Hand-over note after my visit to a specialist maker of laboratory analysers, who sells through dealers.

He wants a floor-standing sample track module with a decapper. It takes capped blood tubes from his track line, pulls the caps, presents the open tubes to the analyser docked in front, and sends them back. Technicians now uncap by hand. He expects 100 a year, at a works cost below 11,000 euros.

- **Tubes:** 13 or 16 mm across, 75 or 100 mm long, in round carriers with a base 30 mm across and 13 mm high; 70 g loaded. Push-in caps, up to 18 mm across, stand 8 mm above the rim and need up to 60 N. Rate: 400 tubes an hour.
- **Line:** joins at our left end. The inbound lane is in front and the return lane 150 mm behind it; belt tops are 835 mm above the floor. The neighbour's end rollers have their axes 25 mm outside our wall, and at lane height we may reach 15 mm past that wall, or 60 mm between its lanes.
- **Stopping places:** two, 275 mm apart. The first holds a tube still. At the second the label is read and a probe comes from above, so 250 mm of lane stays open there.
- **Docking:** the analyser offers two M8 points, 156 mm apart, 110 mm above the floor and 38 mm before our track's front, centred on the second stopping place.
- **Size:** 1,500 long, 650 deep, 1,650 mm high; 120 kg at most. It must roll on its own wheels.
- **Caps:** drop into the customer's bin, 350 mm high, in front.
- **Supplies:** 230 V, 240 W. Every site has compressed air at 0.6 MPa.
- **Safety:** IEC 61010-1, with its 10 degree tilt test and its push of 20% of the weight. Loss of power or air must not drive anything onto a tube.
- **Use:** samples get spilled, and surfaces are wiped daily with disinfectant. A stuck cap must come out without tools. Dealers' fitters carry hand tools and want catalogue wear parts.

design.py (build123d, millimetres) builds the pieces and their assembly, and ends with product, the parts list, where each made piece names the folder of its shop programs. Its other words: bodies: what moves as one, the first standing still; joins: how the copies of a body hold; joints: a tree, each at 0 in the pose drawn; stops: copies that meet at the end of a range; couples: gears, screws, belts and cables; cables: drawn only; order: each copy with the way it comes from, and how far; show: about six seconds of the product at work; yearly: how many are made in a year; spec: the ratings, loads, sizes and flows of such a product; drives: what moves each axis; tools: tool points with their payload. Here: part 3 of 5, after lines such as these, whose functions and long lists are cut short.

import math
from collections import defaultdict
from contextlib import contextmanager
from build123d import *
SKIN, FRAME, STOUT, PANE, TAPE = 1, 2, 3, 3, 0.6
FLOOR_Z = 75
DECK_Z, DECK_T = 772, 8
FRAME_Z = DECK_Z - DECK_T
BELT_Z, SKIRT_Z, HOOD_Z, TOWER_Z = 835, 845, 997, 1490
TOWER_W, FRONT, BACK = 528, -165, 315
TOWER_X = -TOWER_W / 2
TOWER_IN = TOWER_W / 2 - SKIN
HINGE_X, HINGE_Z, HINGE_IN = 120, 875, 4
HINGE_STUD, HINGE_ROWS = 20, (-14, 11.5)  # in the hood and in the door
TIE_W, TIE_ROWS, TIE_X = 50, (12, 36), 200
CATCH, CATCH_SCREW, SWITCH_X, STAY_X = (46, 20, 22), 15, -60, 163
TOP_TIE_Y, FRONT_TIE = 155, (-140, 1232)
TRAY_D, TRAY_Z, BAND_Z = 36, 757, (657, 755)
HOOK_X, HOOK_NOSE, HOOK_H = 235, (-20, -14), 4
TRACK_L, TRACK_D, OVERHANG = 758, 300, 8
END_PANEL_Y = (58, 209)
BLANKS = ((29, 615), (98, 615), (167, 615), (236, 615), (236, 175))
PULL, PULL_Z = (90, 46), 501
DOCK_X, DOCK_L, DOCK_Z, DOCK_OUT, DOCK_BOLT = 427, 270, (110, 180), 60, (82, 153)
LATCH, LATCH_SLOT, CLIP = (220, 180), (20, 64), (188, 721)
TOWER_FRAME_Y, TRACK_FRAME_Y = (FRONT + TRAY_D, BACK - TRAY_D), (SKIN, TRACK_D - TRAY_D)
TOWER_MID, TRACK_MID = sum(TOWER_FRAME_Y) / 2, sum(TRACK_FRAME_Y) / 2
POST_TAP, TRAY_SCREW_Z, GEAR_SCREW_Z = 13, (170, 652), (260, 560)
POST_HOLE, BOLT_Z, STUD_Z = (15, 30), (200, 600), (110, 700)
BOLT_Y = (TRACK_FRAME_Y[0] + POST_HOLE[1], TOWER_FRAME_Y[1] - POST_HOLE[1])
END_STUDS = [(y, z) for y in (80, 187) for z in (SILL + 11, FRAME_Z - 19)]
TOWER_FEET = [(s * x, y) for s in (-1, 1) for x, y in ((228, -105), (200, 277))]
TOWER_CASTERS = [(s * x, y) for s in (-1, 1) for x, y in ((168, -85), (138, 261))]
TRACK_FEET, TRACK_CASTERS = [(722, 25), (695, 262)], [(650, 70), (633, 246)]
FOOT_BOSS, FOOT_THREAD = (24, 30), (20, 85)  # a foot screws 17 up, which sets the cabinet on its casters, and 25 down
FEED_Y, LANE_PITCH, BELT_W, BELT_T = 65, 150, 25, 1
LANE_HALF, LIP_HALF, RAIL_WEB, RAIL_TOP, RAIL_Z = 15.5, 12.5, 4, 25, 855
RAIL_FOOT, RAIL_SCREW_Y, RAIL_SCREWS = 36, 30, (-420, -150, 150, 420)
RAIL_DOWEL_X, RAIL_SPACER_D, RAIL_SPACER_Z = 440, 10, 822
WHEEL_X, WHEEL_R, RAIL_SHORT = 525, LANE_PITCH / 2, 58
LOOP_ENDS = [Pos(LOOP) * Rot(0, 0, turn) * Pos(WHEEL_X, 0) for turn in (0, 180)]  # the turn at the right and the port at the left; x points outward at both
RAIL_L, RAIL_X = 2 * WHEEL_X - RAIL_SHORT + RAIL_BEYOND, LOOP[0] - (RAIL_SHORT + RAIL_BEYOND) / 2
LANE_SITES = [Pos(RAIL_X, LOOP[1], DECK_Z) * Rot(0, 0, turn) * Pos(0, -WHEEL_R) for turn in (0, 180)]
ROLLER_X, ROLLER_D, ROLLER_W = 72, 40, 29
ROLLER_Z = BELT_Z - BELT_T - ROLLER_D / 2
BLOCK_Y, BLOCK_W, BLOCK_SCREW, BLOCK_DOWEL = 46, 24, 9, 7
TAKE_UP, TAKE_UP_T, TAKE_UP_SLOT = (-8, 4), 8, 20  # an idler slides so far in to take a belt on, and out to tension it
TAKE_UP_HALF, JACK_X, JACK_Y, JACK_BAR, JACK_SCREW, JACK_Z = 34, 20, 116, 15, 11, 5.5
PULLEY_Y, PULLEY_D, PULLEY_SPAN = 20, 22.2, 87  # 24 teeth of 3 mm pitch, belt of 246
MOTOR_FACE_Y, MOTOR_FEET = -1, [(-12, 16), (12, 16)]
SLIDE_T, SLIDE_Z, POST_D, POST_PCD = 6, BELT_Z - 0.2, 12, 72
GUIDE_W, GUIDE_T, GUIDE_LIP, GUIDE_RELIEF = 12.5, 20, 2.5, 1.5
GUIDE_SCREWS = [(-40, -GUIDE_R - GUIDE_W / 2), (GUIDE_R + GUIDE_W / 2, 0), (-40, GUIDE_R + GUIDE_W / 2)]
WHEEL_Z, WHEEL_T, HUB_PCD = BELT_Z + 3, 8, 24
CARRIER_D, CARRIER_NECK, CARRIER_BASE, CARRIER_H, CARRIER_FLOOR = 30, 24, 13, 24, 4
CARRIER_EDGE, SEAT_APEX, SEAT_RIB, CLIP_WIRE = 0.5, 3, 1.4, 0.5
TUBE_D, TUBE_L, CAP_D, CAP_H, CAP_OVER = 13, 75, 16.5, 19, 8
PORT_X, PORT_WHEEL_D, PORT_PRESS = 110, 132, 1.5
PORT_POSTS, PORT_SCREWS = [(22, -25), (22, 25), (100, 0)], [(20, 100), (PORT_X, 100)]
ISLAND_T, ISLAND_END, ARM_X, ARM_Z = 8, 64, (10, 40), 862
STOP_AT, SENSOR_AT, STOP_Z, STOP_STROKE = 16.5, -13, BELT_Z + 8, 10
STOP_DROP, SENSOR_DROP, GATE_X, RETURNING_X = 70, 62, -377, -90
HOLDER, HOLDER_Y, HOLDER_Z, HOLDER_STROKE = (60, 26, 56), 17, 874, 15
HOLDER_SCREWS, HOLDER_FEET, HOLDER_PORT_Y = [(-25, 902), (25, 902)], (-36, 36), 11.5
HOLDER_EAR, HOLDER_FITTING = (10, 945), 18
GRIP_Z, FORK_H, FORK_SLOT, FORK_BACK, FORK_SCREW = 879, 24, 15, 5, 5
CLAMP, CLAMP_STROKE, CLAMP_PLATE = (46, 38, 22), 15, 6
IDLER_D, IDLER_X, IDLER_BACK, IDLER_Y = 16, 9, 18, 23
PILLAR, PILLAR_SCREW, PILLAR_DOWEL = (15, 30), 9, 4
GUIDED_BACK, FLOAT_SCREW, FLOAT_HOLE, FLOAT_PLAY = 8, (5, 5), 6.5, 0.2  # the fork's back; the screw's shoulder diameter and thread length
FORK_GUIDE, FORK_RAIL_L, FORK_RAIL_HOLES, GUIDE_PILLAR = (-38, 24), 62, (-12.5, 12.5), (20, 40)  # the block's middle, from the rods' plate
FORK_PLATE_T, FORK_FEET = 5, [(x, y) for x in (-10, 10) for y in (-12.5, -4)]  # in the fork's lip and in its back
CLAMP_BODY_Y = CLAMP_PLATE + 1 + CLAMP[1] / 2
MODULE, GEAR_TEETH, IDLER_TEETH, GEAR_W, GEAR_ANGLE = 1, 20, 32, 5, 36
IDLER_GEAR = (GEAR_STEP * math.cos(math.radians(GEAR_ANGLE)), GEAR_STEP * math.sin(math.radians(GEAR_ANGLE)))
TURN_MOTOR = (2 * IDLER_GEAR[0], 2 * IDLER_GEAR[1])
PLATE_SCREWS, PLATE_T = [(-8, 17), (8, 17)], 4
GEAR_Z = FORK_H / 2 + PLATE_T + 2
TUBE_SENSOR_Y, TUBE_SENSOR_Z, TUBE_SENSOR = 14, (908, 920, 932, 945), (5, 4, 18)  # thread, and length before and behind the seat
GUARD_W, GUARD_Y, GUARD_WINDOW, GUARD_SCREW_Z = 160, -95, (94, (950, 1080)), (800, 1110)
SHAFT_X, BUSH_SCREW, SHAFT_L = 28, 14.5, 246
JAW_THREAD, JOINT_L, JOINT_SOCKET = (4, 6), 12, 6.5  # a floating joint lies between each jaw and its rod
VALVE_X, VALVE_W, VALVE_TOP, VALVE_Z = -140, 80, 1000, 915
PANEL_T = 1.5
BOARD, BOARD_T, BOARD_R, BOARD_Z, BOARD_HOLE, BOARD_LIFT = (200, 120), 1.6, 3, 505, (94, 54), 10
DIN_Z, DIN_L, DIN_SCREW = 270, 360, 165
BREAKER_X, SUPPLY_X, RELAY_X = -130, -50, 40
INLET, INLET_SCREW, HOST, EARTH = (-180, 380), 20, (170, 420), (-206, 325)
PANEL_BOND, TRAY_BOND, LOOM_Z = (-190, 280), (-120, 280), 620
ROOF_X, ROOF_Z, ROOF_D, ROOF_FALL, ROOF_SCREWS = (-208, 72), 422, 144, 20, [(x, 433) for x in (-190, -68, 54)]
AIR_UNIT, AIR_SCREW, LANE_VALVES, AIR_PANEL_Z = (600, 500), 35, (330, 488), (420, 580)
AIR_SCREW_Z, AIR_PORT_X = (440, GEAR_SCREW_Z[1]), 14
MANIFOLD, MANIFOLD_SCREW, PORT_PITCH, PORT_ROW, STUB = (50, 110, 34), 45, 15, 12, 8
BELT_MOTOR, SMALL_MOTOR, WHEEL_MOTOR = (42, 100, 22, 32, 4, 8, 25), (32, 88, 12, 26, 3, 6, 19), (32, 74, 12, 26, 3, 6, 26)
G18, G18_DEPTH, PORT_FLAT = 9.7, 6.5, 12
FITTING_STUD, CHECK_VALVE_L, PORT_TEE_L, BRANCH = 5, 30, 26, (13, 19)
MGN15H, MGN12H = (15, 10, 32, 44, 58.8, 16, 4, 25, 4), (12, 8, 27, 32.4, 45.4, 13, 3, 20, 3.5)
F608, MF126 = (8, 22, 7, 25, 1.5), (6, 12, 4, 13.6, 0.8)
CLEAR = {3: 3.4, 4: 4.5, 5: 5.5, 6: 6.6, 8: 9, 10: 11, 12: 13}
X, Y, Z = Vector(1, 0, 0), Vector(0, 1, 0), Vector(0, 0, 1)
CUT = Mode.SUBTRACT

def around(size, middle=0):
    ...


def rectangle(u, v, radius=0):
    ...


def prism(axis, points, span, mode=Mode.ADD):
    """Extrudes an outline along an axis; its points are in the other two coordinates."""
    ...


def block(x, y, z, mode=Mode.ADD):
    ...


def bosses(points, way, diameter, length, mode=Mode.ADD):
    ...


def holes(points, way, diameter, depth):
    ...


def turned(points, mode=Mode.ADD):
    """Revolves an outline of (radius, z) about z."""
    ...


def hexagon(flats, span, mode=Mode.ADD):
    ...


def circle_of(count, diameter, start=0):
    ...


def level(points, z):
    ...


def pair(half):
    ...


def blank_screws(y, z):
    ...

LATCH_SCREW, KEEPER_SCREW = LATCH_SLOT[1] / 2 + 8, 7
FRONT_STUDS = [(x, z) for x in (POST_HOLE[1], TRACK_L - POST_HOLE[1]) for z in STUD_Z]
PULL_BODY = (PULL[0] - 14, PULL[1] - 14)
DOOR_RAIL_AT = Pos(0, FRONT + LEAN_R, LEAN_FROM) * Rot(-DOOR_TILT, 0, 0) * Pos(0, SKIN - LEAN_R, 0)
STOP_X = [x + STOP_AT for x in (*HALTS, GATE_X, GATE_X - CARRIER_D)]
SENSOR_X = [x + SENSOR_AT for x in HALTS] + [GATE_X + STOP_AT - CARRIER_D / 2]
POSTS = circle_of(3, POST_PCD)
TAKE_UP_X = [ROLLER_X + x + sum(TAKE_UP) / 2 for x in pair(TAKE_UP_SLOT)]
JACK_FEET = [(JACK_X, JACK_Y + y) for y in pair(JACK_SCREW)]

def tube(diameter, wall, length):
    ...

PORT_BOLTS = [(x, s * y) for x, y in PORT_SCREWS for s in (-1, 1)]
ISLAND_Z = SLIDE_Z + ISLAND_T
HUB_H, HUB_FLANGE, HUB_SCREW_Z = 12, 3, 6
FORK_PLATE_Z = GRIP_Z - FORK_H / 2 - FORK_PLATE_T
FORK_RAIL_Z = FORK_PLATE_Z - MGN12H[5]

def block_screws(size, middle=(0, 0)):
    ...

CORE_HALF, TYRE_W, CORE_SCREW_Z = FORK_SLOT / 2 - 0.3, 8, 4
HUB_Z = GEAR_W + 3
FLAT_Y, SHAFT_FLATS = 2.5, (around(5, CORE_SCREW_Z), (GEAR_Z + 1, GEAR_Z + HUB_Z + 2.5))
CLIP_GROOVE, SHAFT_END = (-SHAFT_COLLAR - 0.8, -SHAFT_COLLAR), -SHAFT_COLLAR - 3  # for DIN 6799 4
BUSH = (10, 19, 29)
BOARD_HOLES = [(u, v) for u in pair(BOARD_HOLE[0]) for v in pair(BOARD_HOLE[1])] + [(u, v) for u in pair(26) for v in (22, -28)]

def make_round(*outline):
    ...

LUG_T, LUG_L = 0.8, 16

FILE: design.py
def make_earth_lug():
    with BuildPart() as piece:
        prism("z", [(-4, -4.6, 3), (8, -2), (8, 2), (-4, 4.6, 3)], (0, LUG_T))
        bosses([(7, 0, 2)], X, 4, LUG_L - 7)
        holes([(0, 0, 0)], Z, 4.3, LUG_T)
    return piece.part


def make_cable_bush():
    return make_round((2.3, -4), (3, -4), (3.6, -FRAME), (3.2, -FRAME), (3.2, 0), (3.8, 0), (3.8, 0.8), (2.3, 0.8))


def make_shoulder_screw():
    return make_round((0, -PLATE_T), (2, -PLATE_T), (2, 0), (2.47, 0), (2.47, GEAR_W + 2.1), (4.5, GEAR_W + 2.1), (4.5, GEAR_W + 5), (0, GEAR_W + 5))


def make_float_screw():
    (shoulder, thread), length = FLOAT_SCREW, GUIDED_BACK
    with BuildPart() as piece:
        turned([(0, -thread), (2, -thread), (2, 0), (shoulder / 2, 0), (shoulder / 2, length), (4.4, length), (4.4, length + 2), (0, length + 2)])
        hexagon(2.5, (length, length + 2), CUT)
    return piece.part


def make_floating_joint():  # its stud floats by 0.5 and tilts by 5 degrees in its case; they are one solid
    r, stud, floor = JAW_THREAD[0] / 2, JAW_THREAD[1], JOINT_SOCKET - JOINT_L
    return make_round((0, floor), (r, floor), (r, -JOINT_L), (6, -JOINT_L), (6, -3), (3.5, -3), (3.5, 0), (r, 0), (r, stud), (0, stud))


def make_port_fitting(length):
    """Screws into a G1/8 port; one tube of 4 goes in at its end, and one at its side."""
    with BuildPart() as piece:
        turned([(0, -FITTING_STUD), (G18 / 2, -FITTING_STUD), (G18 / 2, 0), (7, 0), (7, length - 6), (4.5, length - 6), (4.5, length), (0, length)])
        bosses([(0, 0, BRANCH[0])], X, 9, BRANCH[1])
    return piece.part


def make_board_standoff():
    return tube(4.2, 0.6, BOARD_LIFT)


STANDOFF_L = TRAY_D - SKIN


def make_tray_standoff():
    with BuildPart() as piece:
        hexagon(8, (0, STANDOFF_L))
        bosses([(0, 0, 0)], -Z, 4, 6)
        holes([(0, 0, STANDOFF_L)], -Z, 4, 10)
    return piece.part


def make_magnet_catch():
    return make_round((0, -6), (2, -6), (2, 0), (4, 0), (4, STANDOFF_L - 6), (8, STANDOFF_L - 6), (8, STANDOFF_L), (0, STANDOFF_L))


def make_levelling_foot():
    low, high = FOOT_THREAD
    with BuildPart() as piece:
        turned([(0, 0), (20, 0), (20, 5), (8, 12), (6, 12), (6, high), (0, high)])
        hexagon(14, (12, low))
    return piece.part


def make_caster():  # its wheel is off the floor while the feet are down; swivel and wheel are one solid
    under = FLOOR_Z - FRAME
    with BuildPart() as piece:
        turned([(0, under - 12), (21, under - 12), (21, under - 3), (18, under), (6, under), (6, FLOOR_Z + 12), (0, FLOOR_Z + 12)])
        for side in ((-14, -12), (12, 14)):
            prism("x", [(-14, under - 11), (6, 19, 5), (22, 19, 5), (15, under - 11)], side)
        bosses([(-10, 14, 27)], X, 50, 20)
        bosses([(-16, 14, 27)], X, 8, 32)
    return piece.part


def make_pull():
    (w, h), (u, v) = PULL, PULL_BODY
    with BuildPart() as piece:
        prism("z", rectangle(around(w), around(h), 3), (0, 2))
        prism("z", rectangle(around(u), around(v), 3), (-22, 0))
        for s in (-1, 1):
            prism("x", [(s * (v / 2 - 1), -FRAME), (s * (v / 2 + 0.6), -FRAME), (s * v / 2, -7), (s * (v / 2 - 1), -7)], around(30))
        prism("z", rectangle(around(u - 3), around(v - 3), 2), (-20.5, -1.5), CUT)
        prism("z", rectangle(around(u - 6), around(v - 8), 9), (-2, 2), CUT)
    return piece.part


def make_cable_clip():
    with BuildPart() as piece:
        block(around(14), around(10), (0, 12))
        block(around(10), around(10), (7, 10), CUT)
        holes([(0, 0, 0)], Z, 3, 7)
    return piece.part


HINGE_L, KNUCKLE, LEAF_T = 60, 5.4, 1.5


def make_hinge_frame_leaf():
    inside = SKIN - HINGE_IN
    with BuildPart() as piece:
        block(around(HINGE_L), (inside, inside + LEAF_T), (-22, -HINGE_IN - 0.1))
        for x in pair(HINGE_L / 2 - 7):
            bosses([(x - 7, 0, 0)], X, KNUCKLE, 14)
            prism("x", [(inside, -9), (2, -6), (2, 0), (0, 0), (0, -HINGE_IN - 0.1), (inside, -HINGE_IN - 0.1)], around(14, x))
        bosses([(-HINGE_L / 2, 0, 0)], X, 2.5, HINGE_L)
        holes([(x, inside, HINGE_ROWS[0]) for x in pair(HINGE_STUD)], Y, CLEAR[4], LEAF_T)
    return piece.part


def make_hinge_door_leaf():
    inside, length = SKIN - HINGE_IN, HINGE_L - 28.4
    with BuildPart() as piece:
        block(around(HINGE_L), (inside, inside + LEAF_T), (4, 18))
        block(around(length), (inside, inside + LEAF_T), (0.6, 4))
        bosses([(-length / 2, 0, 0)], X, KNUCKLE, length)
        holes([(-length / 2, 0, 0)], X, 2.6, length)
        holes([(x, inside, HINGE_ROWS[1]) for x in pair(HINGE_STUD)], Y, CLEAR[4], LEAF_T)
    return piece.part


CATCH_Y, CATCH_Z = FRONT_TIE[0] + TIE_ROWS[0], FRONT_TIE[1] - FRAME


def catch_body():
    block(around(CATCH[0]), around(CATCH[1]), (-CATCH[2], 0))
    holes([(x, 0, 0) for x in pair(CATCH_SCREW)], -Z, CLEAR[4], CATCH[2])


def make_door_switch():
    with BuildPart() as piece:
        catch_body()
    return piece.part


def make_switch_magnet():
    with BuildPart() as piece:
        block(around(30), (0, 5), (0, 8))
    return piece.part


def make_touch_latch():  # a push of 3 frees its plunger, which throws the door ajar; it is one solid, latched
    tip = (DOOR_RAIL_AT * Pos(0, FRAME, 7.3)).position
    with BuildPart() as piece:
        catch_body()
        bosses([(0, 0, tip.Z - 3 - CATCH_Z)], -Y, 6, CATCH_Y - tip.Y)
    return piece.part


def make_start_button():
    return make_round((0, -32), (5, -32), (5, -12), (6, -12), (6, 0), (9, 0), (9, 1.5), (6.5, 2.5), (6, 2.5), (6, 4.5, 1.5), (0, 4.5))


STOP_BODY = 38


def make_stop_button():
    return make_round((0, -STOP_BODY), (7.5, -STOP_BODY), (7.5, -14), (8, -14), (8, 0), (11, 0), (11, 4), (6, 4), (6, 10), (14.5, 10), (14.5, 19, 6), (0, 20))


def make_outer_ring(size):
    bore, outside, width, flange, lip = size
    inner = bore * 0.7 + 0.05
    return make_round((inner, lip - 0.3), (outside / 2 - 1, lip - 0.3), (outside / 2 - 1, lip), (flange / 2, lip), (flange / 2, 0), (outside / 2, 0),
                      (outside / 2, lip - width + 0.3), (outside / 2 - 0.3, lip - width), (inner, lip - width))


def make_inner_ring(size):
    bore, _, width, _, lip = size
    return make_round((bore / 2, lip), (bore * 0.7, lip), (bore * 0.7, lip - width), (bore / 2, lip - width))


def make_gearmotor(size, side_lead=False):
    """The face that seats is z = 0; gearhead, motor and encoder lie below it."""
    diameter, length, pilot, circle, screw, shaft, _ = size
    r = diameter / 2
    with BuildPart() as piece:
        turned([(0, -10), (shaft / 2 + 0.03, -10), (shaft / 2 + 0.03, 2), (pilot / 2 - 0.02, 2), (pilot / 2 - 0.02, 0), (r, 0), (r, -0.35 * length), (r - 1, -0.35 * length),
                (r - 1, 16 - length), (r, 16 - length), (r, -length, 1.5), (0, -length)])
        holes(level(circle_of(2, circle), 0), -Z, screw, 7)
        if side_lead:
            bosses([(0, 1 - r, 9 - length)], -Y, 8, STUB + 1)
        else:
            bosses([(0, 0, -length)], -Z, 8, STUB)
    return piece.part


def make_motor_shaft(size, flat=0):
    shaft, length = size[5:]
    with BuildPart() as piece:
        turned([(0, -9.9), (shaft / 2 - 0.01, -9.9), (shaft / 2 - 0.01, length - 0.4), (shaft / 2 - 0.4, length), (0, length)])
        with Locations(Rot(0, 0, flat)):
            block((shaft / 2 - 0.5, shaft), pair(shaft), (4, length), CUT)
    return piece.part


PULLEY_SCREW_Z, PULLEY_TEETH_Z = 3.5, 7.5


def make_pulley(bore, diameter, teeth, width, screw):
    """Hub first, from z = 0."""
    r, top = diameter / 2, PULLEY_TEETH_Z + width
    with BuildPart() as piece:
        turned([(bore / 2, 0), (bore * 0.68, 0), (bore * 0.68, 0.5), (8, 0.5), (8, PULLEY_TEETH_Z - 1), (r + 2.2, PULLEY_TEETH_Z - 1), (r + 2.2, PULLEY_TEETH_Z), (r, PULLEY_TEETH_Z),
                (r, top), (r + 2.2, top), (r + 2.2, top + 1), (bore / 2, top + 1)])
        holes(level(circle_of(teeth, diameter - 0.3), PULLEY_TEETH_Z), Z, 1.8 * diameter / teeth, width)
        holes([(0, 0, PULLEY_SCREW_Z)], X, screw, 9)
    return piece.part


def make_shaft_collar():
    with BuildPart() as piece:
        turned([(4, 0), (5.4, 0), (5.4, 0.5), (8, 0.5), (8, 8), (4, 8)])
        holes([(0, 0, PULLEY_SCREW_Z)], X, 4, 9)
    return piece.part


def make_belt(span, diameter, thickness, width):
    """From the wheel at the origin to the one at x = span."""
    with BuildPart() as piece:
        with BuildSketch():
            with Locations((span / 2, 0)):
                SlotCenterToCenter(span, diameter + 2 * thickness)
                SlotCenterToCenter(span, diameter, mode=CUT)
        extrude(amount=width / 2, both=True)
    return piece.part


PISTON = 6


def gland(size):
    """The length of each end cap of a round cylinder."""
    return (size[3] - size[1] - PISTON) / 2


def reed_places(size):
    return -gland(size) - 5, gland(size) + 12 - size[3]

def make_round_cylinder(size, ports=(), reeds=False, sockets=()):
    """The shoulder of its nose is z = 0, and the rod comes out toward +z; side ports look along +y, with a fitting or, as sockets, with an open thread."""
    bore, stroke, outside, length, nose, nose_l, rod = size
    r, cap = outside / 2, gland(size)
    with BuildPart() as piece:
        turned([(0, cap - length), (bore / 2, cap - length), (bore / 2, -cap), (rod / 2 + 0.04, -cap), (rod / 2 + 0.04, nose_l), (nose / 2 - 0.6, nose_l), (nose / 2, nose_l - 0.6), (nose / 2, 0),
                (r, 0), (r, -length, 1), (0, -length)])
        if ports:
            bosses([(0, bore / 2 + 1, z) for z in ports], Y, 8, r - bore / 2 - 1 + STUB)
        for z in sockets:
            block(pair(r), (PORT_FLAT, r), around(16, z), CUT)
            holes([(0, PORT_FLAT, z)], -Y, G18, G18_DEPTH)
        if not reeds:
            bosses([(0, 0, -length)], -Z, 8, STUB)
        for z in reed_places(size) * reeds:
            block(around(6), (bore / 2 + 1, r + 5), around(18, z))
    return piece.part


def make_piston_rod(size, out, tip, thread=None, collar=False):
    """Drawn with its piston so far out; tip is where the rod's shoulder then stands, thread the diameter and length beyond it."""
    bore, stroke, *_, rod = size
    low = out - gland(size) - stroke - PISTON
    end = [(thread[0] / 2, tip), (thread[0] / 2, tip + thread[1]), (0, tip + thread[1])] if thread else [(0, tip)]
    neck = [(rod / 2, tip - 3), (5.5, tip - 3), (5.5, tip)] if collar else [(rod / 2, tip)]
    return make_round((0, low), (bore / 2 - 0.04, low), (bore / 2 - 0.04, low + PISTON), (rod / 2, low + PISTON), *neck, *end)


# Twin-rod cylinders: bore, stroke, rods at x and z, plate thickness, plate's span in z, body from y
CLAMP_RODS, HOLDER_RODS = (12, CLAMP_STROKE, 13, 0, CLAMP_PLATE, (-10, 10), CLAMP_PLATE + 1), (8, HOLDER_STROKE, 10, 3, 5, (-8, 10), 8)

DATUM_RODS = (16, *CLAMP_RODS[1:])


def twin_bores(size):
    bore, stroke, half, z, _, _, start = size
    holes([(x, start, z) for x in pair(half)], Y, bore / 2 + 0.08, 3)
    holes([(x, start + 3, z) for x in pair(half)], Y, bore, stroke + 5)


def make_clamp_cylinder(size):
    start = size[6]
    with BuildPart() as piece:
        prism("y", rectangle(around(CLAMP[0]), around(CLAMP[2]), 2), (start, start + CLAMP[1]))
        bosses([(-CLAMP[0] / 2, CLAMP_BODY_Y, 0)], -X, 8, STUB)
        twin_bores(size)
        holes([(0, CLAMP_BODY_Y + y, CLAMP[2] / 2) for y in pair(PILLAR_SCREW)], -Z, CLEAR[4], CLAMP[2])
    return piece.part


HOLDER_FACE_Y = HOLDER_Y + HOLDER_RODS[6]


def make_holder_cylinder():
    start, low, port_y = HOLDER_RODS[6], HOLDER_Z - GRIP_Z, HOLDER_FACE_Y - HOLDER_PORT_Y
    with BuildPart() as piece:
        prism("y", rectangle(around(HOLDER[0]), (low, low + HOLDER[2]), 2), (start, start + HOLDER[1]))
        bosses([(0, port_y, low)], -Z, 10, HOLDER_FITTING)  # a flow control with its knob, and a silencer in the vent
        bosses([(0, port_y, low - 9)], -X, 7, 17)
        bosses([(14, port_y, low)], -Z, 8, 12)
        twin_bores(HOLDER_RODS)
        holes([(x, start, z - GRIP_Z) for x, z in HOLDER_SCREWS], Y, 4, 9)
    return piece.part


def make_twin_rods(size, thread, places):
    bore, stroke, half, z, plate, tall, start = size
    with BuildPart() as piece:
        block(around(36), (0, plate), tall)
        bosses([(x, plate, z) for x in pair(half)], Y, bore / 2, start + 3 + stroke - plate)
        bosses([(x, start + 3 + stroke, z) for x in pair(half)], Y, bore - 0.08, 5)
        holes([(x, 0, 0) for x in places], Y, thread, plate)
    return piece.part


def make_idler_roller():
    return make_round((3.55, -6.5), (IDLER_D / 2, -6.5, 1), (IDLER_D / 2, 6.5, 1), (3.55, 6.5))


def make_idler_sleeve():
    half = FORK_SLOT / 2 - 0.02
    return make_round((2.05, -half), (4, -half), (4, -6.6), (3.5, -6.6), (3.5, 6.6), (4, 6.6), (4, half), (2.05, half))


SENSOR_L = 30


def make_carrier_sensor():
    return make_round((0, RAIL_WEB), (4, RAIL_WEB), (4, 0), (6, 0), (6, -4), (4, -4), (4, RAIL_WEB - SENSOR_L), (0, RAIL_WEB - SENSOR_L))


def make_tube_sensor():
    thread, ahead, behind = TUBE_SENSOR
    with BuildPart() as piece:
        bosses([(0, 0, -behind)], Z, thread, behind + ahead)
        hexagon(8, (-2.5, 0))
    return piece.part


def make_barcode_reader():
    with BuildPart() as piece:
        prism("z", rectangle(around(36), around(40), 3), (0, CLAMP[2]))
        block(around(24), (-20, -19), (4, CLAMP[2] - 4), CUT)
        holes([(0, y, 0) for y in pair(PILLAR_SCREW)], Z, CLEAR[4], CLAMP[2])
    return piece.part


def guide_section(size, play):
    half, high = size[0] / 2 + play, size[1]
    side = [(half, -play), (half, high - 4.5 + play), (half - 1.2, high - 3.5), (half, high - 2.5 - play), (half, high + play)]
    return side + [(-x, z) for x, z in side[::-1]]


def make_profile_rail(size, length, places):
    with BuildPart() as piece:
        prism("y", guide_section(size, 0), around(length))
        holes([(0, y, 0) for y in places], Z, 3.5, size[1])
        holes([(0, y, size[1]) for y in places], -Z, 6, 4.5)
    return piece.part


def make_rail_block(size):
    _, _, width, body, length, top, under, _, depth = size
    with BuildPart() as piece:
        block(around(width), around(body), (under, top))
        block(around(width - 1), around(length), (under, top - 0.5))
        prism("y", guide_section(size, 0.03), around(length), CUT)
        holes(level(block_screws(size), top), -Z, 3, depth)
    return piece.part


def make_ball_bushing():
    with BuildPart() as piece:
        prism("z", rectangle(around(25), around(40), 12), (0, 6))
        bosses([(0, 0, 0)], -Z, BUSH[1] - 0.02, BUSH[2] - 6)
        holes([(0, 0, 6)], -Z, BUSH[0] + 0.03, BUSH[2])
        holes([(0, y, 0) for y in pair(BUSH_SCREW)], Z, CLEAR[4], 6)
    return piece.part


def make_shock_absorber():
    return make_round((0, -30), (4, -30), (4, 0), (3, 0), (3, 1), (0, 1))


VALVE_STATIONS = [PORT_PITCH * (k - 2.5) for k in range(6)]


def make_valve_manifold():
    w, length, h = MANIFOLD
    with BuildPart() as piece:
        block(around(w), around(length), (0, h - 10))
        for y in VALVE_STATIONS:
            block(around(w - 4), around(PORT_PITCH - 1, y), (h - 10, h))
        bosses([(x, y, h) for x in pair(PORT_ROW) for y in VALVE_STATIONS], Z, 8, STUB)
        bosses([(x, -length / 2, h / 2) for x in pair(PORT_ROW)], -Y, 11, STUB)
        holes([(0, y, 0) for y in pair(MANIFOLD_SCREW)], Z, 4, 9)
    return piece.part


AIR_BODY, AIR_OUTLETS = (96, 50, 60), (-MANIFOLD[2] / 2, -36)


def make_air_unit():
    w, d, h = AIR_BODY
    with BuildPart() as piece:
        block(around(w), (-d, 0), around(h))
        bosses([(15, -d / 2, h / 2)], Z, 32, 36)
        bosses([(15, -d / 2, -h / 2)], -Z, 38, 70)
        bosses([(AIR_PORT_X, 0, 0)], Y, 27, 16)
        bosses([(-30, -d / 2, h / 2)], Z, 14, STUB)
        bosses([(-w / 2, y, 0) for y in AIR_OUTLETS], -X, 11, STUB)
        bosses([(-AIR_PORT_X, 0, 0)], Y, 13, 18)
        holes([(-AIR_PORT_X, 18, 0)], -Y, 8, 15)
        holes([(x, 0, 0) for x in pair(AIR_SCREW)], -Y, 4, 9)
    return piece.part


def make_mounting_rail():  # EN 60715, 35 x 7.5
    side = [(0, 13.5), (-6.5, 13.5), (-6.5, 17.5), (-7.5, 17.5), (-7.5, 12.5), (-1, 12.5)]
    with BuildPart() as piece:
        prism("x", side + [(y, -z) for y, z in side[::-1]], around(DIN_L))
        holes([(x, 0, 0) for x in pair(DIN_SCREW)], -Y, CLEAR[3], 1)
    return piece.part


BREAKER, SUPPLY, RELAY = (36, 68, 84), (63, 113, 125), (22.5, 110, 100)


def make_rail_device(size):
    w, d, h = size
    with BuildPart() as piece:
        block(around(w), (-d / 2 - 7.5, -7.5), around(h))
        block(around(w), (-d - 7.5, -7.5), around(h - 24))
        for s in (-1, 1):
            prism("x", [(-7.5, s * 17.5), (-6.5, s * 17.5), (-6.5, s * 16.8), (-4, s * 17.8), (-4, s * 19), (-7.5, s * 19)], around(w - 4))
    return piece.part


INLET_D = 55


def make_mains_inlet():  # IEC 60320 C14
    with BuildPart() as piece:
        prism("z", rectangle(around(48), around(54), 4), (0, 3))
        prism("z", rectangle(around(28), around(47), 2), (-INLET_D, 0))
        prism("z", [(-12.2, -20), (12.2, -20), (12.2, -8), (7, -3.5), (-7, -3.5), (-12.2, -8)], (-14, 3), CUT)
        block(around(18), (6, 19), (3, 6))
        holes([(x, 0, 0) for x in pair(INLET_SCREW)], Z, CLEAR[3], 3)
    return piece.part


def make_host_socket():
    return make_round((0, -18), (6, -18), (6, 0), (9, 0), (9, 3), (6, 3), (6, 13), (4.5, 13), (4.5, 4), (0, 4))


def make_sample_tube():
    r = TUBE_D / 2
    return make_round((0, 0), (r, 0, r - 0.5), (r, TUBE_L), (r - 1, TUBE_L), (r - 1, 1, r - 1.5), (0, 1))


def make_tube_cap():
    r, plug = TUBE_D / 2 + 0.1, TUBE_D / 2 - 1.05
    return make_round((0, 0), (CAP_D / 2, 0, 1), (CAP_D / 2, -CAP_H), (r, -CAP_H), (r, -CAP_OVER), (plug, -CAP_OVER), (plug, -CAP_OVER - 6, 1), (0, -CAP_OVER - 6))


# ---------------------------------------------------------------- Places, in the order of assembly

PLACES, BODIES, JOINS, JOINTS, STOPS, COUPLES, DRIVES = defaultdict(list), defaultdict(list, frame=[]), [], [], [], [], []
STEPS, SITES = [[]], [Location()]


def spot(point):
    return list((SITES[-1] * Pos(point)).position)


def heading(way):
    return [round(v, 6) for v in Vector(spot(way)) - SITES[-1].position]


def facing(point, way, x_dir=None):
    return Plane(point, x_dir=x_dir, z_dir=way).location


def new(piece, at, body="frame"):
    PLACES[piece].append(SITES[-1] * at)
    BODIES[body].append(name := f"{piece}-{len(PLACES[piece])}")
    return name


def step(names, way=None, travel=0, **how):
    STEPS[-1].append({"put": names, **({"from": heading(way), "travel": travel} if way else {}), **how})
    return names


def put(piece, at, way=None, travel=0, body="frame", **how):
    return step([new(piece, at, body)], way, travel, **how)[0]


def fit(piece, points, way, travel, body="frame", flip=False):
    """Round parts that come in along their own axes."""
    return step([new(piece, facing(p, -way if flip else way), body) for p in points], way, travel)


def size_of(screw):
    return screw.split(",")[0].split()[-1]


def screws(piece, points, way, body="frame"):
    return fit(piece, points, way, int(size_of(piece).split("x")[1]) + 2, body)


def reach_in(piece, points, way, travel, out=None):
    """Fasteners inside the cabinet, one at a time."""
    for p in points:
        step([new(piece, facing(p, way))], **({"path": [heading(way * travel), *map(heading, out)]} if out else {"way": way, "travel": travel}))


def join(kind, first, *others):
    JOINS.extend([first, other, kind] for other in others)


@contextmanager
def site(location):
    SITES.append(SITES[-1] * location)
    yield
    SITES.pop()


@contextmanager
def aside(name, way=None, travel=0, **how):
    STEPS.append([])
    yield
    steps = STEPS.pop()
    STEPS[-1].append({"group": name, "steps": steps})
    step(["@" + name], way, travel, **how)


def clinch(sheet, size, points, way):
    """Nuts whose bodies stand on the sheet's face, toward way."""
    join("press", sheet, *fit(f"Clinch nut M{size}", points, way, 5))


def put_clinched(piece, at, way, travel, points, side):
    """A sheet piece that has its M4 nuts pressed in before it is welded."""
    with aside(f"{piece.lower()} {len(PLACES[piece]) + 1}", way, travel):
        sheet = put(piece, at)
        clinch(sheet, 4, points, side)
    return sheet


LUGS = {}


def earth_point(name, face, way, leads):
    """Lock washer, a lug for each lead and a nut, on a stud that stands on bare metal."""
    face = Vector(face)
    fit("Lock washer", [face], way, 10)
    for k, lead in enumerate(leads, 1):
        put("Earth lug", facing(face + way * (k * LUG_T), way, lead), way, 10)
    fit("Nut M4", [face + way * ((len(leads) + 1) * LUG_T)], way, 10)
    LUGS[name] = [Vector(spot(face + way * (k * LUG_T + 2) + lead * LUG_L)) for k, lead in enumerate(leads, 1)]


def hinge(name, on, point, axis, **more):
    JOINTS.append({"name": name, "type": "hinge", "on": on, "moves": name, "at": spot(point), "axis": heading(axis), **more})


def slide(name, on, point, axis, span, ends=(), **more):
    JOINTS.append({"name": name, "type": "slide", "on": on, "moves": name, "at": spot(point), "axis": heading(axis), "range": list(span), **more})
    STOPS.extend({"joint": name, "at": at, "between": list(between)} for at, between in zip(span, ends))


def two_piece(fixed, moving, at, on, body, way=None, travel=0):
    return step([new(fixed, at, on), new(moving, at, body)], way, travel)


def drive(joint, by, rated, peak, speed):
    DRIVES.append({"joint": joint, "by": by, "rated": rated, "peak": peak, "speed": speed})


def fit_bearing(kind, point, way, seat, on, body):
    outer, inner = two_piece(f"{kind} outer ring", f"{kind} inner ring", facing(point, way), on, body, way, 12)
    join("press", outer, seat)
    return inner


def set_screw(size, at, radius, body):
    """Radial, along +x of the place given, with its tip at that radius."""
    with site(at):
        screws(f"Set screw M{size}x4, thread lock", [(radius + 4, 0, 0)], X, body)


BOSS_Z = FLOOR_Z - FRAME - FOOT_BOSS[1]


def stand(floor, feet, casters):
    """A spanner reaches each foot and its lock nut under the sill."""
    join("weld", floor, *fit("Foot boss", level(feet, BOSS_Z), -Z, 10, flip=True))
    for place in feet:
        with aside(f"foot {len(PLACES['Levelling foot']) + 1}", -Z, 60):
            put("Levelling foot", Pos(place))
            fit("Thin nut M12", level([place], BOSS_Z - 6), Z, 55)
    step([new("Caster", Pos(p)) for p in casters], -Z, 50)
    fit("Thin nut M12", level(casters, FLOOR_Z), Z, 25)


def build_frames():
    (y0, y1), (v0, v1) = TOWER_FRAME_Y, TRACK_FRAME_Y
    with aside("tower frame"):  # spot welded
        floor = put("Tower floor", Pos(TOWER_X, TOWER_MID, FLOOR_Z))
        top = put("Tower top", Pos(TOWER_X, TOWER_MID, FRAME_Z), Z, 40)
        corners = ((-1, y0, 0), (1, y0, 90), (1, y1, 180), (-1, y1, 270))
        posts = []
        for s, y, turn in corners:
            inward, heights = (Y, TRAY_SCREW_Z) if y == y0 else (-Y, TRAY_SCREW_Z + GEAR_SCREW_Z)
            nuts = [(TOWER_X + s * (TOWER_IN - POST_TAP), y + inward.Y * FRAME, z) for z in heights]
            posts.append(put_clinched("Corner post", Pos(TOWER_X + s * TOWER_IN, y) * Rot(0, 0, turn), X * s, 60, nuts, inward))
        posts.append(put("Joint strap", Pos(-SKIN - FRAME, BOLT_Y[0]), X, 20))
        join("weld", floor, *posts)
        join("weld", top, *posts)
        join("weld", put("Left side panel", Pos(-TOWER_W, 0), -X, 20), posts[0], posts[3])
        join("weld", put("Right side panel", Pos(-SKIN, 0), X, 20), posts[1], posts[2], posts[4])
        for x, front_post in zip(pair(HOOK_X), posts):
            join("weld", put("Tray hook", Pos(TOWER_X + x, y0, TRAY_Z - SKIN), -Y, 10), front_post)
        with site(Pos(TOWER_X, 0)):
            stand(floor, TOWER_FEET, TOWER_CASTERS)
    with aside("track frame", X, 100):  # spot welded
        floor = put("Track floor", Pos(TRACK_L / 2, TRACK_MID, FLOOR_Z))
        top = put("Track top", Pos(TRACK_L / 2, TRACK_MID, FRAME_Z), Z, 40)
        posts = [put("Corner post", Pos(0, v0), -X, 60), put("Front end post", Pos(TRACK_L, v0) * Rot(0, 0, 90), X, 60),
                 *[put_clinched(piece, Pos(x, v1) * Rot(0, 0, turn), X * s, 60, [(x - s * POST_TAP, v1 - FRAME, z) for z in TRAY_SCREW_Z + AIR_SCREW_Z], -Y)
                   for piece, x, turn, s in (("Corner post", 0, 270, -1), ("Rear end post", TRACK_L, 180, 1))]]
        join("weld", floor, *posts)
        join("weld", top, *posts)
        with aside("dock rail", -Y, 40):
            rail = put("Dock rail", Pos(0, v0))
            join("press", rail, *fit("Flush stud", [(LATCH[0], v0, LATCH[1] + z) for z in pair(LATCH_SCREW)], -Y, 12, flip=True))
        join("weld", rail, *posts[:2])
        join("weld", put("Loom bar", Pos(), X, 45), posts[0], posts[2])
        stand(floor, TRACK_FEET, TRACK_CASTERS)
    reach_in("Cap screw M6x12", [(FRAME, y, z) for y in BOLT_Y for z in BOLT_Z], X, 70, [Y * 300])
    reach_in("Nut M6", [(-SKIN - FRAME, y, z) for y in BOLT_Y for z in BOLT_Z], -X, 70, [Y * -420])


def build_track_panels():
    with aside("end panel", X, 60):
        panel = put("End panel", Pos(TRACK_L - FRAME, 0))
        join("press", panel, *fit("Flush stud", [(TRACK_L, y, z) for y, z in END_STUDS], X, 12, flip=True))
        join("snap", put("Pull", facing((TRACK_L, sum(END_PANEL_Y) / 2, PULL_Z), X, Y), X, 30), panel)
    reach_in("Nut M4", [(TRACK_L - 2 * FRAME, y, z) for y, z in END_STUDS if z < FLOOR_Z], -X, 12, [Z * -40])
    reach_in("Nut M4", [(TRACK_L - 2 * FRAME, y, z) for y, z in END_STUDS if z > FLOOR_Z], -X, 30, [Z * 60])
    for y, z in BLANKS:
        put("Blanking plate", facing((TRACK_L - FRAME - STOUT, y, z), X, Y), path=[[-70, 0, 0], [0, 320, 0]])
    screws("Black screw M3x5", [(TRACK_L, *p) for place in BLANKS for p in blank_screws(*place)], X)
    with site(Pos(LATCH[0], SKIN + FRAME, LATCH[1])):
        with aside("latch", Y, 30):
            put("Latch plate", Pos())
            put("Latch keeper", Pos(), -Y, 10)
            screws("Black screw M3x5", [(0, FRAME, z) for z in pair(KEEPER_SCREW)], Y)
        fit("Nut M4", [(0, FRAME, z) for z in pair(LATCH_SCREW)], Y, 10)
    with aside("front panel", -Y, 40):
        panel = put("Track front panel", Pos())
        join("press", panel, *fit("Flush stud", [(x, 0, z) for x, z in FRONT_STUDS], -Y, 12, flip=True))
        put("Cable clip", facing((CLIP[0], SKIN, CLIP[1]), Y, X), Y, 10)
        screws("Button screw M3x6", [(CLIP[0], 0, CLIP[1])], -Y)
    fit("Nut M4", [(x, SKIN + FRAME, z) for x, z in FRONT_STUDS], Y, 10)
    bolts = [DOCK_X + x for x in pair(DOCK_BOLT[0])]
    put("Docking bracket", Pos(DOCK_X, 0, DOCK_Z[0]), -Y, 20)
    fit("Washer M8", [(x, -STOUT, DOCK_BOLT[1]) for x in bolts], -Y, 5)
    screws("Hex bolt M8x16", [(x, -STOUT - 1.6, DOCK_BOLT[1]) for x in bolts], -Y)
    fit("Nut M8", [(x, SKIN + FRAME, DOCK_BOLT[1]) for x in bolts], Y, 12)


BOARD_Y = TOWER_FRAME_Y[1] + PANEL_T - BOARD_LIFT
LANE_MANIFOLD = facing((LANE_VALVES[0], TRACK_FRAME_Y[1], LANE_VALVES[1]), -Y, Z)
HEAD_MANIFOLD = facing((VALVE_X, GUARD_Y + FRAME, VALVE_Z), Y, -X)


def build_supplies():
    with site(Pos(TOWER_X, TOWER_FRAME_Y[1])):
        with aside("electrics", Y, 160):
            panel = put("Electrical panel", Pos())
            join("press", panel, *fit("Board standoff", [(u, PANEL_T, BOARD_Z + v) for u, v in BOARD_HOLES], Y, 12, flip=True))
            join("press", panel, *fit("Earth stud", [(EARTH[0], PANEL_T, EARTH[1])], Y, 12, flip=True))
            join("press", panel, *fit("Earth stud", [(PANEL_BOND[0], 0, PANEL_BOND[1])], -Y, 12, flip=True))
            clinch(panel, 3, [(x, PANEL_T, DIN_Z) for x in pair(DIN_SCREW)] + [(x, PANEL_T, z) for x, z in ROOF_SCREWS], Y)
            clinch(panel, 3, [(INLET[0] + u, 0, INLET[1]) for u in pair(INLET_SCREW)], -Y)
            earth_point("mains", (EARTH[0], 0, EARTH[1]), -Y, (Z, -Z))
            earth_point("panel", (PANEL_BOND[0], PANEL_T, PANEL_BOND[1]), Y, (Z, -Z))
            put("Controller board", facing((0, PANEL_T - BOARD_LIFT, BOARD_Z), -Y, X), -Y, 10)
            screws("Button screw M3x6", [(u, PANEL_T - BOARD_LIFT - BOARD_T, BOARD_Z + v) for u, v in BOARD_HOLES], -Y)
            rail = put("Mounting rail", Pos(0, 0, DIN_Z), -Y, 10)
            screws("Button screw M3x6", [(x, -1, DIN_Z) for x in pair(DIN_SCREW)], -Y)
            for piece, x in (("Circuit breaker", BREAKER_X), ("Power supply", SUPPLY_X), ("Safety relay", RELAY_X)):
                join("snap", put(piece, Pos(x, 0, DIN_Z), -Y, 15), rail)
            put("Mains inlet", facing((INLET[0], PANEL_T, INLET[1]), Y, -X), Y, 60)
            screws("Button screw M3x6", [(INLET[0] + u, PANEL_T + 3, INLET[1]) for u in pair(INLET_SCREW)], Y)
            put("Drip roof", Pos(), -Y, 160)
            screws("Button screw M3x6", [(x, -SKIN, z) for x, z in ROOF_SCREWS], -Y)
            fit("Host socket", [(HOST[0], PANEL_T, HOST[1])], Y, 22)
            fit("Panel nut M12", [(HOST[0], 0, HOST[1])], -Y, 20)
        screws("Button screw M4x8", [(x, PANEL_T, z) for x in pair(TOWER_IN - POST_TAP) for z in GEAR_SCREW_Z], Y)
        screws("Button screw M4x8", [(POST_HOLE[1] - TOWER_IN, -FRAME, STUD_Z[0])], -Y)
        earth_point("frame", (POST_HOLE[1] - TOWER_IN, 0, STUD_Z[0]), Y, (Z,))
    back = TRACK_FRAME_Y[1]
    with aside("air supply", Y, 100):
        put("Air panel", Pos(0, back))
        put("Air unit", Pos(AIR_UNIT[0], back, AIR_UNIT[1]), -Y, 25)
        put("Valve manifold", LANE_MANIFOLD, -Y, 10)
        screws("Button screw M4x8", [(x + u, back + PANEL_T, z) for (x, z), half in ((AIR_UNIT, AIR_SCREW), (LANE_VALVES, MANIFOLD_SCREW)) for u in pair(half)], Y)
    screws("Button screw M4x8", [(x, back + PANEL_T, z) for x in (POST_TAP, TRACK_L - POST_TAP) for z in AIR_SCREW_Z], Y)


BELT_SPEED = 410  # degrees a second at the roller: 147 mm/s
HUB_SEAT = BLOCK_Y - BLOCK_W / 2 - F608[4]


def build_roller(name, side):
    """A belt roller that overhangs its bearing block, on the lane at that side of the loop's end."""
    axis = lambda y: (ROLLER_X, side * y, ROLLER_Z)
    inward, feet = Y * -side, [(ROLLER_X + x, side * BLOCK_Y) for x in pair(BLOCK_SCREW)]
    with aside(name, Z, 60):
        seat = put("Bearing block" if side < 0 else "Idler block", Pos(axis(BLOCK_Y)))
        rings = [fit_bearing("Roller bearing", axis(BLOCK_Y + s * BLOCK_W / 2), inward * -s, seat, "frame", name) for s in (-1, 1)]
        roller = put("Belt roller", facing(axis(WHEEL_R), inward), -inward, 50, name)
        join("glue", roller, *rings)  # retaining compound
        hub = facing(axis(HUB_SEAT), inward, X)
        wheel = put("Belt pulley" if side < 0 else "Shaft collar", hub, inward, 22, name)
        set_screw(4, hub * Pos(0, 0, PULLEY_SCREW_Z), 3.99, name)
        if side > 0:
            put("Idler slide", Pos(ROLLER_X, 0, DECK_Z), -Z, 10)
            screws("Countersunk screw M5x20, thread lock", level(feet, DECK_Z + 0.1), -Z)
    if side < 0:
        fit("Washer M5", level(feet, FRAME_Z), -Z, 5)
        screws("Button screw M5x20", level(feet, FRAME_Z - 1), -Z)
    else:
        build_take_up()
    hinge(name, "frame", axis(WHEEL_R), Y)
    return roller, wheel


def build_take_up():
    """The jack stretches the belt by 0.5%, to about 125 N on the roller; then the slide is clamped."""
    clamps = [(x, JACK_Y) for x in TAKE_UP_X]
    put("Jack block", Pos(JACK_X, JACK_Y, DECK_Z), Z, 10)
    screws("Button screw M4x20", level(JACK_FEET, DECK_Z + JACK_BAR), Z)
    screws("Button screw M5x30", [(ROLLER_X - TAKE_UP_HALF - 30, JACK_Y, DECK_Z + JACK_Z)], -X)
    fit("Washer M5", level(clamps, DECK_Z + TAKE_UP_T), Z, 5)
    screws("Button screw M5x16", level(clamps, DECK_Z + TAKE_UP_T + 1), Z)


def build_belt_drive(name, pulley):
    motor, z = f"{name} motor", ROLLER_Z - PULLEY_SPAN
    put("Motor bracket", Pos(ROLLER_X, MOTOR_FACE_Y, FRAME_Z), -Z, 10)
    screws("Button screw M4x10, thread lock", [(ROLLER_X + x, y, FRAME_Z - STOUT) for x, y in MOTOR_FEET], -Z)
    unit = two_piece("Belt motor", "Belt motor shaft", facing((ROLLER_X, MOTOR_FACE_Y, z), -Y, X), "frame", motor, Y, 30)
    screws("Button screw M4x8", [(ROLLER_X + x, MOTOR_FACE_Y - STOUT, z) for x in pair(BELT_MOTOR[3] / 2)], -Y)
    hub = facing((ROLLER_X, 12.5 - PULLEY_Y, z), -Y, X)
    driver = put("Belt pulley", hub, -Y, 22, motor)
    set_screw(4, hub * Pos(0, 0, PULLEY_SCREW_Z), 3.5, motor)
    belt = put("Drive belt", facing((ROLLER_X, -PULLEY_Y, z), Y, Z), in_place="wound")  # an endless belt, walked over the flanges
    hinge(motor, "frame", (ROLLER_X, -PULLEY_Y, z), Y)
    COUPLES.append({"follows": motor, "drive": name, "between": [driver, pulley], "belt": belt})
    drive(name, unit, 0.8, 1.6, BELT_SPEED)


def build_transfer(name):
    """The wheel runs with the belts. Its tyre rolls each carrier along the guide at 97 mm/s, whenever it comes, and lets it go on the other belt."""
    under, top = SLIDE_Z - SLIDE_T, WHEEL_Z + WHEEL_T
    with aside(name + " plate", Z, 100):
        put("Slide plate", Pos(0, 0, SLIDE_Z))
        unit = two_piece("Wheel motor", "Wheel motor shaft", Pos(0, 0, under), "frame", name, -Z, 30)
        screws("Button screw M3x10", level(circle_of(2, WHEEL_MOTOR[3]), SLIDE_Z), Z)
        step([new("Plate spacer", Pos(x, y, DECK_Z)) for x, y in POSTS], -Z, 10)
        screws("Button screw M4x16", level(POSTS, SLIDE_Z), Z)
    screws("Button screw M4x16", level(POSTS, FRAME_Z), -Z)
    hinge(name, "frame", (0, 0, top), Z)
    drive(name, unit, 0.3, 0.9, 180)


def build_wheel(name, tyre, way):
    """At the site of its motor's shaft."""
    top = WHEEL_Z + WHEEL_T
    with aside(name, way, 30):
        wheel = put("Transfer wheel", Pos(0, 0, WHEEL_Z), body=name)
        join("glue", wheel, put(tyre, Pos(0, 0, WHEEL_Z), Z, 10, name))
        put("Wheel hub", Pos(0, 0, top), Z, 10, name)
        screws("Button screw M3x10", level(circle_of(3, HUB_PCD, 60), top + HUB_FLANGE), Z, name)
    set_screw(3, Pos(0, 0, top + HUB_SCREW_Z), 2.5, name)


def build_turn(name):
    put("Turn guide", Pos(0, 0, SLIDE_Z), Z, 30)
    screws("Button screw M4x25, thread lock", level(GUIDE_SCREWS, SLIDE_Z + GUIDE_T), Z)
    build_wheel(name, "Wheel tyre", Z)


def build_port(name):
    """The wheel drives a carrier for 29 to each side of its axis; one belt or the other has it within 9 of its roller's top."""
    under = SLIDE_Z - FRAME
    with aside("port", Z, 100):
        put("Port plate", Pos(0, 0, SLIDE_Z))
        step([new(piece, Pos(0, 0, SLIDE_Z)) for piece in ("Feed guide", "Return guide", "Port island")], Z, 10)
        screws("Button screw M4x30", level(PORT_BOLTS, SLIDE_Z + GUIDE_T), Z)
        fit("Nut M4", level(PORT_BOLTS, under), -Z, 10)
        step([new("Port spacer", Pos(x, y, DECK_Z)) for x, y in PORT_POSTS], -Z, 10)
        screws("Button screw M4x12", level(PORT_POSTS[2:], SLIDE_Z), Z)
        with aside("port drive", Z, 30):
            put("Port arm", Pos())
            with site(Pos(PORT_X, 0)):
                unit = two_piece("Wheel motor", "Wheel motor shaft", facing((0, 0, ARM_Z + STOUT), -Z, X), "frame", name, Z, 30)
                screws("Button screw M3x8", level(circle_of(2, WHEEL_MOTOR[3]), ARM_Z), -Z)
                build_wheel(name, "Port tyre", -Z)
        screws("Button screw M4x20", level(PORT_POSTS[:2], ISLAND_Z + STOUT), Z)
    screws("Button screw M4x16", level(PORT_POSTS, FRAME_Z), -Z)
    hinge(name, "frame", (PORT_X, 0, WHEEL_Z + WHEEL_T), Z)
    drive(name, unit, 0.3, 0.9, 180)


def rail_spacers(y):
    return [(x, y, RAIL_SPACER_Z - DECK_Z) for x in RAIL_SCREWS]


def build_inner_rail(lane, stops, sensors):
    """At the site of the lane's middle. It is set on one dowel and pushed against the other."""
    web = lambda x: (x - RAIL_X, LANE_HALF + RAIL_WEB, STOP_Z - DECK_Z)
    with aside(f"{lane} rail", Z, 100):
        put("Inner rail", Pos())
        fit("Rail spacer", rail_spacers(LANE_HALF), -Y, 10)
        screws("Button screw M4x12", rail_spacers(LANE_HALF + RAIL_WEB), Y)
        for x in stops:
            name = f"stop {len(PLACES['Stop pin']) + 1}"
            unit = two_piece("Stop cylinder", "Stop pin", facing(web(x), -Y), "frame", name, Y, 20)
            slide(name, "frame", web(x), Y, (0, STOP_STROKE), (unit, unit))
            drive(name, unit, 20, 26, 100)
        if sensors:
            fit("Carrier sensor", [web(x) for x in sensors], Y, 8, flip=True)
    screws("Button screw M4x10", [(x, RAIL_SCREW_Y, 4) for x in RAIL_SCREWS], Z)


def close_lane(end, middle):
    """The outer rail is screwed to the inner one's spacers, which set the lane's width."""
    with site(end):  # an endless belt, laid on from the side while its idler is slack
        belt = put("Lane belt", facing((ROLLER_X, WHEEL_R, ROLLER_Z), -Y, -X), in_place="wound")
    with site(middle):
        put("Outer rail", Rot(0, 0, 180), path=[heading(Y * -10), heading(Z * 100)])
        screws("Button screw M4x12", rail_spacers(-LANE_HALF - RAIL_WEB), -Y)
        screws("Button screw M4x10", [(x, -RAIL_SCREW_Y, 4) for x in RAIL_SCREWS], Z)
    return belt


QUEUE_PITCH = CARRIER_D + 0.02


def build_carrier(name, place, end, body, past=()):
    """It is set down at that end of the rails, and slid under their lips; a finger pushes in the pins that it goes past."""
    way_in = {"path": [[RAIL_X + end * (RAIL_L / 2 + 33) - place[0], 0, 0], [0, 0, 60]], **({"aside": {pin: [0, STOP_STROKE, 0] for pin in past}} if past else {})}
    with aside(name, **way_in), site(Pos(*place, BELT_Z) * Rot(0, 0, 45)):
        cup = put("Carrier", Pos(), body=body)
        for k in range(2):
            join("clamp", put("Carrier spring", Pos(0, 0, CARRIER_FLOOR + (k + 0.5) * CLIP_WIRE) * Rot(0, 0, 90 * k), Z, 30, body), cup)
    return cup


def build_lanes():
    rollers, (turn, gateway) = {}, LOOP_ENDS
    for lane, middle, stops, sensors in zip(("feed", "return"), LANE_SITES, (STOP_X, ()), (SENSOR_X, ())):
        with site(middle):
            build_inner_rail(lane, stops, sensors)
    for end, (driven, idle) in zip(LOOP_ENDS, (("feed", "return"), ("return", "feed"))):
        with site(end):
            rollers[idle, "idler"], _ = build_roller(f"{idle} idler", 1)
            rollers[driven, "belt"], pulley = build_roller(f"{driven} belt", -1)
            build_belt_drive(f"{driven} belt", pulley)
    with site(turn):
        build_transfer("right wheel")
    for lane, end, middle in zip(("feed", "return"), (gateway, turn), LANE_SITES):
        COUPLES.append({"follows": f"{lane} idler", "drive": f"{lane} belt", "between": [rollers[lane, "idler"], rollers[lane, "belt"]], "belt": close_lane(end, middle)})
    # Carriers from the line queue at stop 5. One valve works stops 4 and 5 in turn, and frees one carrier a stroke, so that no tube stands under a jaw cylinder.
    build_carrier("carrier 1", (TOWER_X, FEED_Y), -1, "carrier", ("Stop pin-4", "Stop pin-5"))
    for k in range(2):
        join("rests", build_carrier(f"waiting carrier {k + 1}", (GATE_X - CARRIER_D - k * QUEUE_PITCH, FEED_Y), -1, "frame"), "Lane belt-1")
        join("rests", build_carrier(f"returning carrier {k + 1}", (RETURNING_X + k * QUEUE_PITCH, FEED_Y + LANE_PITCH), 1, "frame"), "Lane belt-2")
    with site(turn):
        build_turn("right wheel")
    with site(gateway):
        build_port("left wheel")


def screw_fork(piece, back, on):
    seat = put(piece, Pos(), -Y, 10, on)
    screws("Button screw M3x10", [(x, back - FORK_BACK, 0) for x in pair(FORK_SCREW)], -Y, on)
    return seat


def build_idlers(on):
    """At the site of the rollers' axes."""
    for k, x in enumerate(pair(IDLER_X), 1):
        two_piece("Idler sleeve", "Idler roller", Pos(x, 0), on, f"{on} idler {k}", -Y, 20)
        hinge(f"{on} idler {k}", on, (x, 0, 0), Z)
    screws("Button screw M4x25, thread lock", [(x, 0, FORK_H / 2) for x in pair(IDLER_X)], Z, on)

def build_drive_roller(name, seat, on, motor):
    """A rubber roller in its fork, and the motor that hangs beside it; at the site of the roller's axis."""
    top = FORK_H / 2
    for s in (-1, 1):
        fit_bearing("Fork bearing", (0, 0, s * top), Z * s, seat, on, name)
    with aside(name + " roller", -Y, 30):
        join("glue", put("Roller core", Pos(), body=name), put("Roller tyre", Pos(0, 0, -CORE_HALF), -Z, 10, name))
    shaft = put("Roller shaft", Pos(), Z, 32, name)
    join("snap", put("Shaft clip", Pos(0, 0, CLIP_GROOVE[0] + 0.05) * Rot(0, 0, 90), -Y, 10, name), shaft)
    set_screw(3, Pos(0, 0, CORE_SCREW_Z) * Rot(0, 0, -90), FLAT_Y, name)
    put("Motor plate", Pos(0, 0, top), Z, 10, on)
    screws("Button screw M3x8", level(PLATE_SCREWS, top + PLATE_T), Z, on)
    unit = two_piece(motor, f"{motor} shaft", Pos(*TURN_MOTOR, top) * Rot(0, 0, 90), on, f"{name} motor", -Z, 30)
    screws("Button screw M3x8", [(TURN_MOTOR[0], TURN_MOTOR[1] + y, top + PLATE_T) for y in pair(SMALL_MOTOR[3] / 2)], Z, on)
    hinge(name, on, (0, 0, 0), Z)
    hinge(f"{name} motor", on, (*TURN_MOTOR, top), Z)
    return unit


def fit_on_shafts(piece, name, screw_z):
    """The same wheel on the roller's shaft and on the motor's."""
    wheels = []
    for at, turn, body in (((0, 0), -90, name), (TURN_MOTOR, GEAR_ANGLE, f"{name} motor")):
        place = Pos(*at, GEAR_Z) * Rot(0, 0, turn)
        wheels.append(put(piece, place, Z, 20, body))
        set_screw(3, place * Pos(0, 0, screw_z), FLAT_Y, body)
    return wheels


def build_guide(name, at):
    with aside(name + " guide", Z, 100), site(at):
        put("Guide pillar", Pos(0, 0, DECK_Z))
        put("Clamp rail", Pos(0, 0, FORK_RAIL_Z), Z, 10)
        screws("Cap screw M3x10", [(0, y, FORK_RAIL_Z + MGN12H[1] - 4.5) for y in FORK_RAIL_HOLES], Z)
        put("Clamp block", Pos(0, CLAMP_STROKE / 2, FORK_RAIL_Z), Y, 50, name)


def build_clamp(name, kind, at, back, force):
    """At the place of its rollers; its cylinder's plate lies so far back."""
    under = FORK_PLATE_Z - GRIP_Z
    with site(at * Pos(0, 0, GRIP_Z)):
        with aside(name, Z, 120):
            unit = two_piece(f"{kind} cylinder", f"{kind} rods", Pos(0, back), "frame", name)
            seat = put(f"{kind} fork", Pos(), -Y, 10, name)
            fit("Float screw, thread lock", [(0, back, 0)], -Y, 16, name)
            put("Fork plate", Pos(0, back, under), -Z, 10, name)
            screws("Button screw M3x10", [(x, back + y, under) for x, y in FORK_FEET], -Z, name)
            if name == "front clamp":
                build_idlers(name)
            else:
                motor = build_drive_roller("tube turn", seat, name, "Turn motor")
                roller_gear, motor_gear = fit_on_shafts("Turn gear", "tube turn", HUB_Z)
                idler = put("Idler gear", Pos(*IDLER_GEAR, GEAR_Z) * Rot(0, 0, GEAR_ANGLE + 180 / IDLER_TEETH), Z, 20, "idler gear")
                fit("Shoulder screw, thread lock", [(*IDLER_GEAR, FORK_H / 2 + PLATE_T)], Z, 14, name)
                hinge("idler gear", name, (*IDLER_GEAR, GEAR_Z), Z)
                COUPLES.append({"follows": "idler gear", "drive": "tube turn", "ratio": -GEAR_TEETH / IDLER_TEETH, "between": [idler, roller_gear]})
                COUPLES.append({"follows": "tube turn motor", "drive": "idler gear", "ratio": -IDLER_TEETH / GEAR_TEETH, "between": [motor_gear, idler]})
                drive("tube turn", motor, 0.7, 1.5, 360)
        screws("Button screw M3x8", [(x, back + y, under + FORK_PLATE_T) for x, y in block_screws(MGN12H, FORK_GUIDE)], Z, name)
        slide(name, "frame", (0, back, 0), -Y, (0, CLAMP_STROKE), (unit, unit))
        drive(name, unit, *force, 75)


def screw_from_below(places):
    screws("Button screw M4x16", [(at * Pos(0, y, FRAME_Z)).position for at in places for y in pair(PILLAR_SCREW)], -Z)
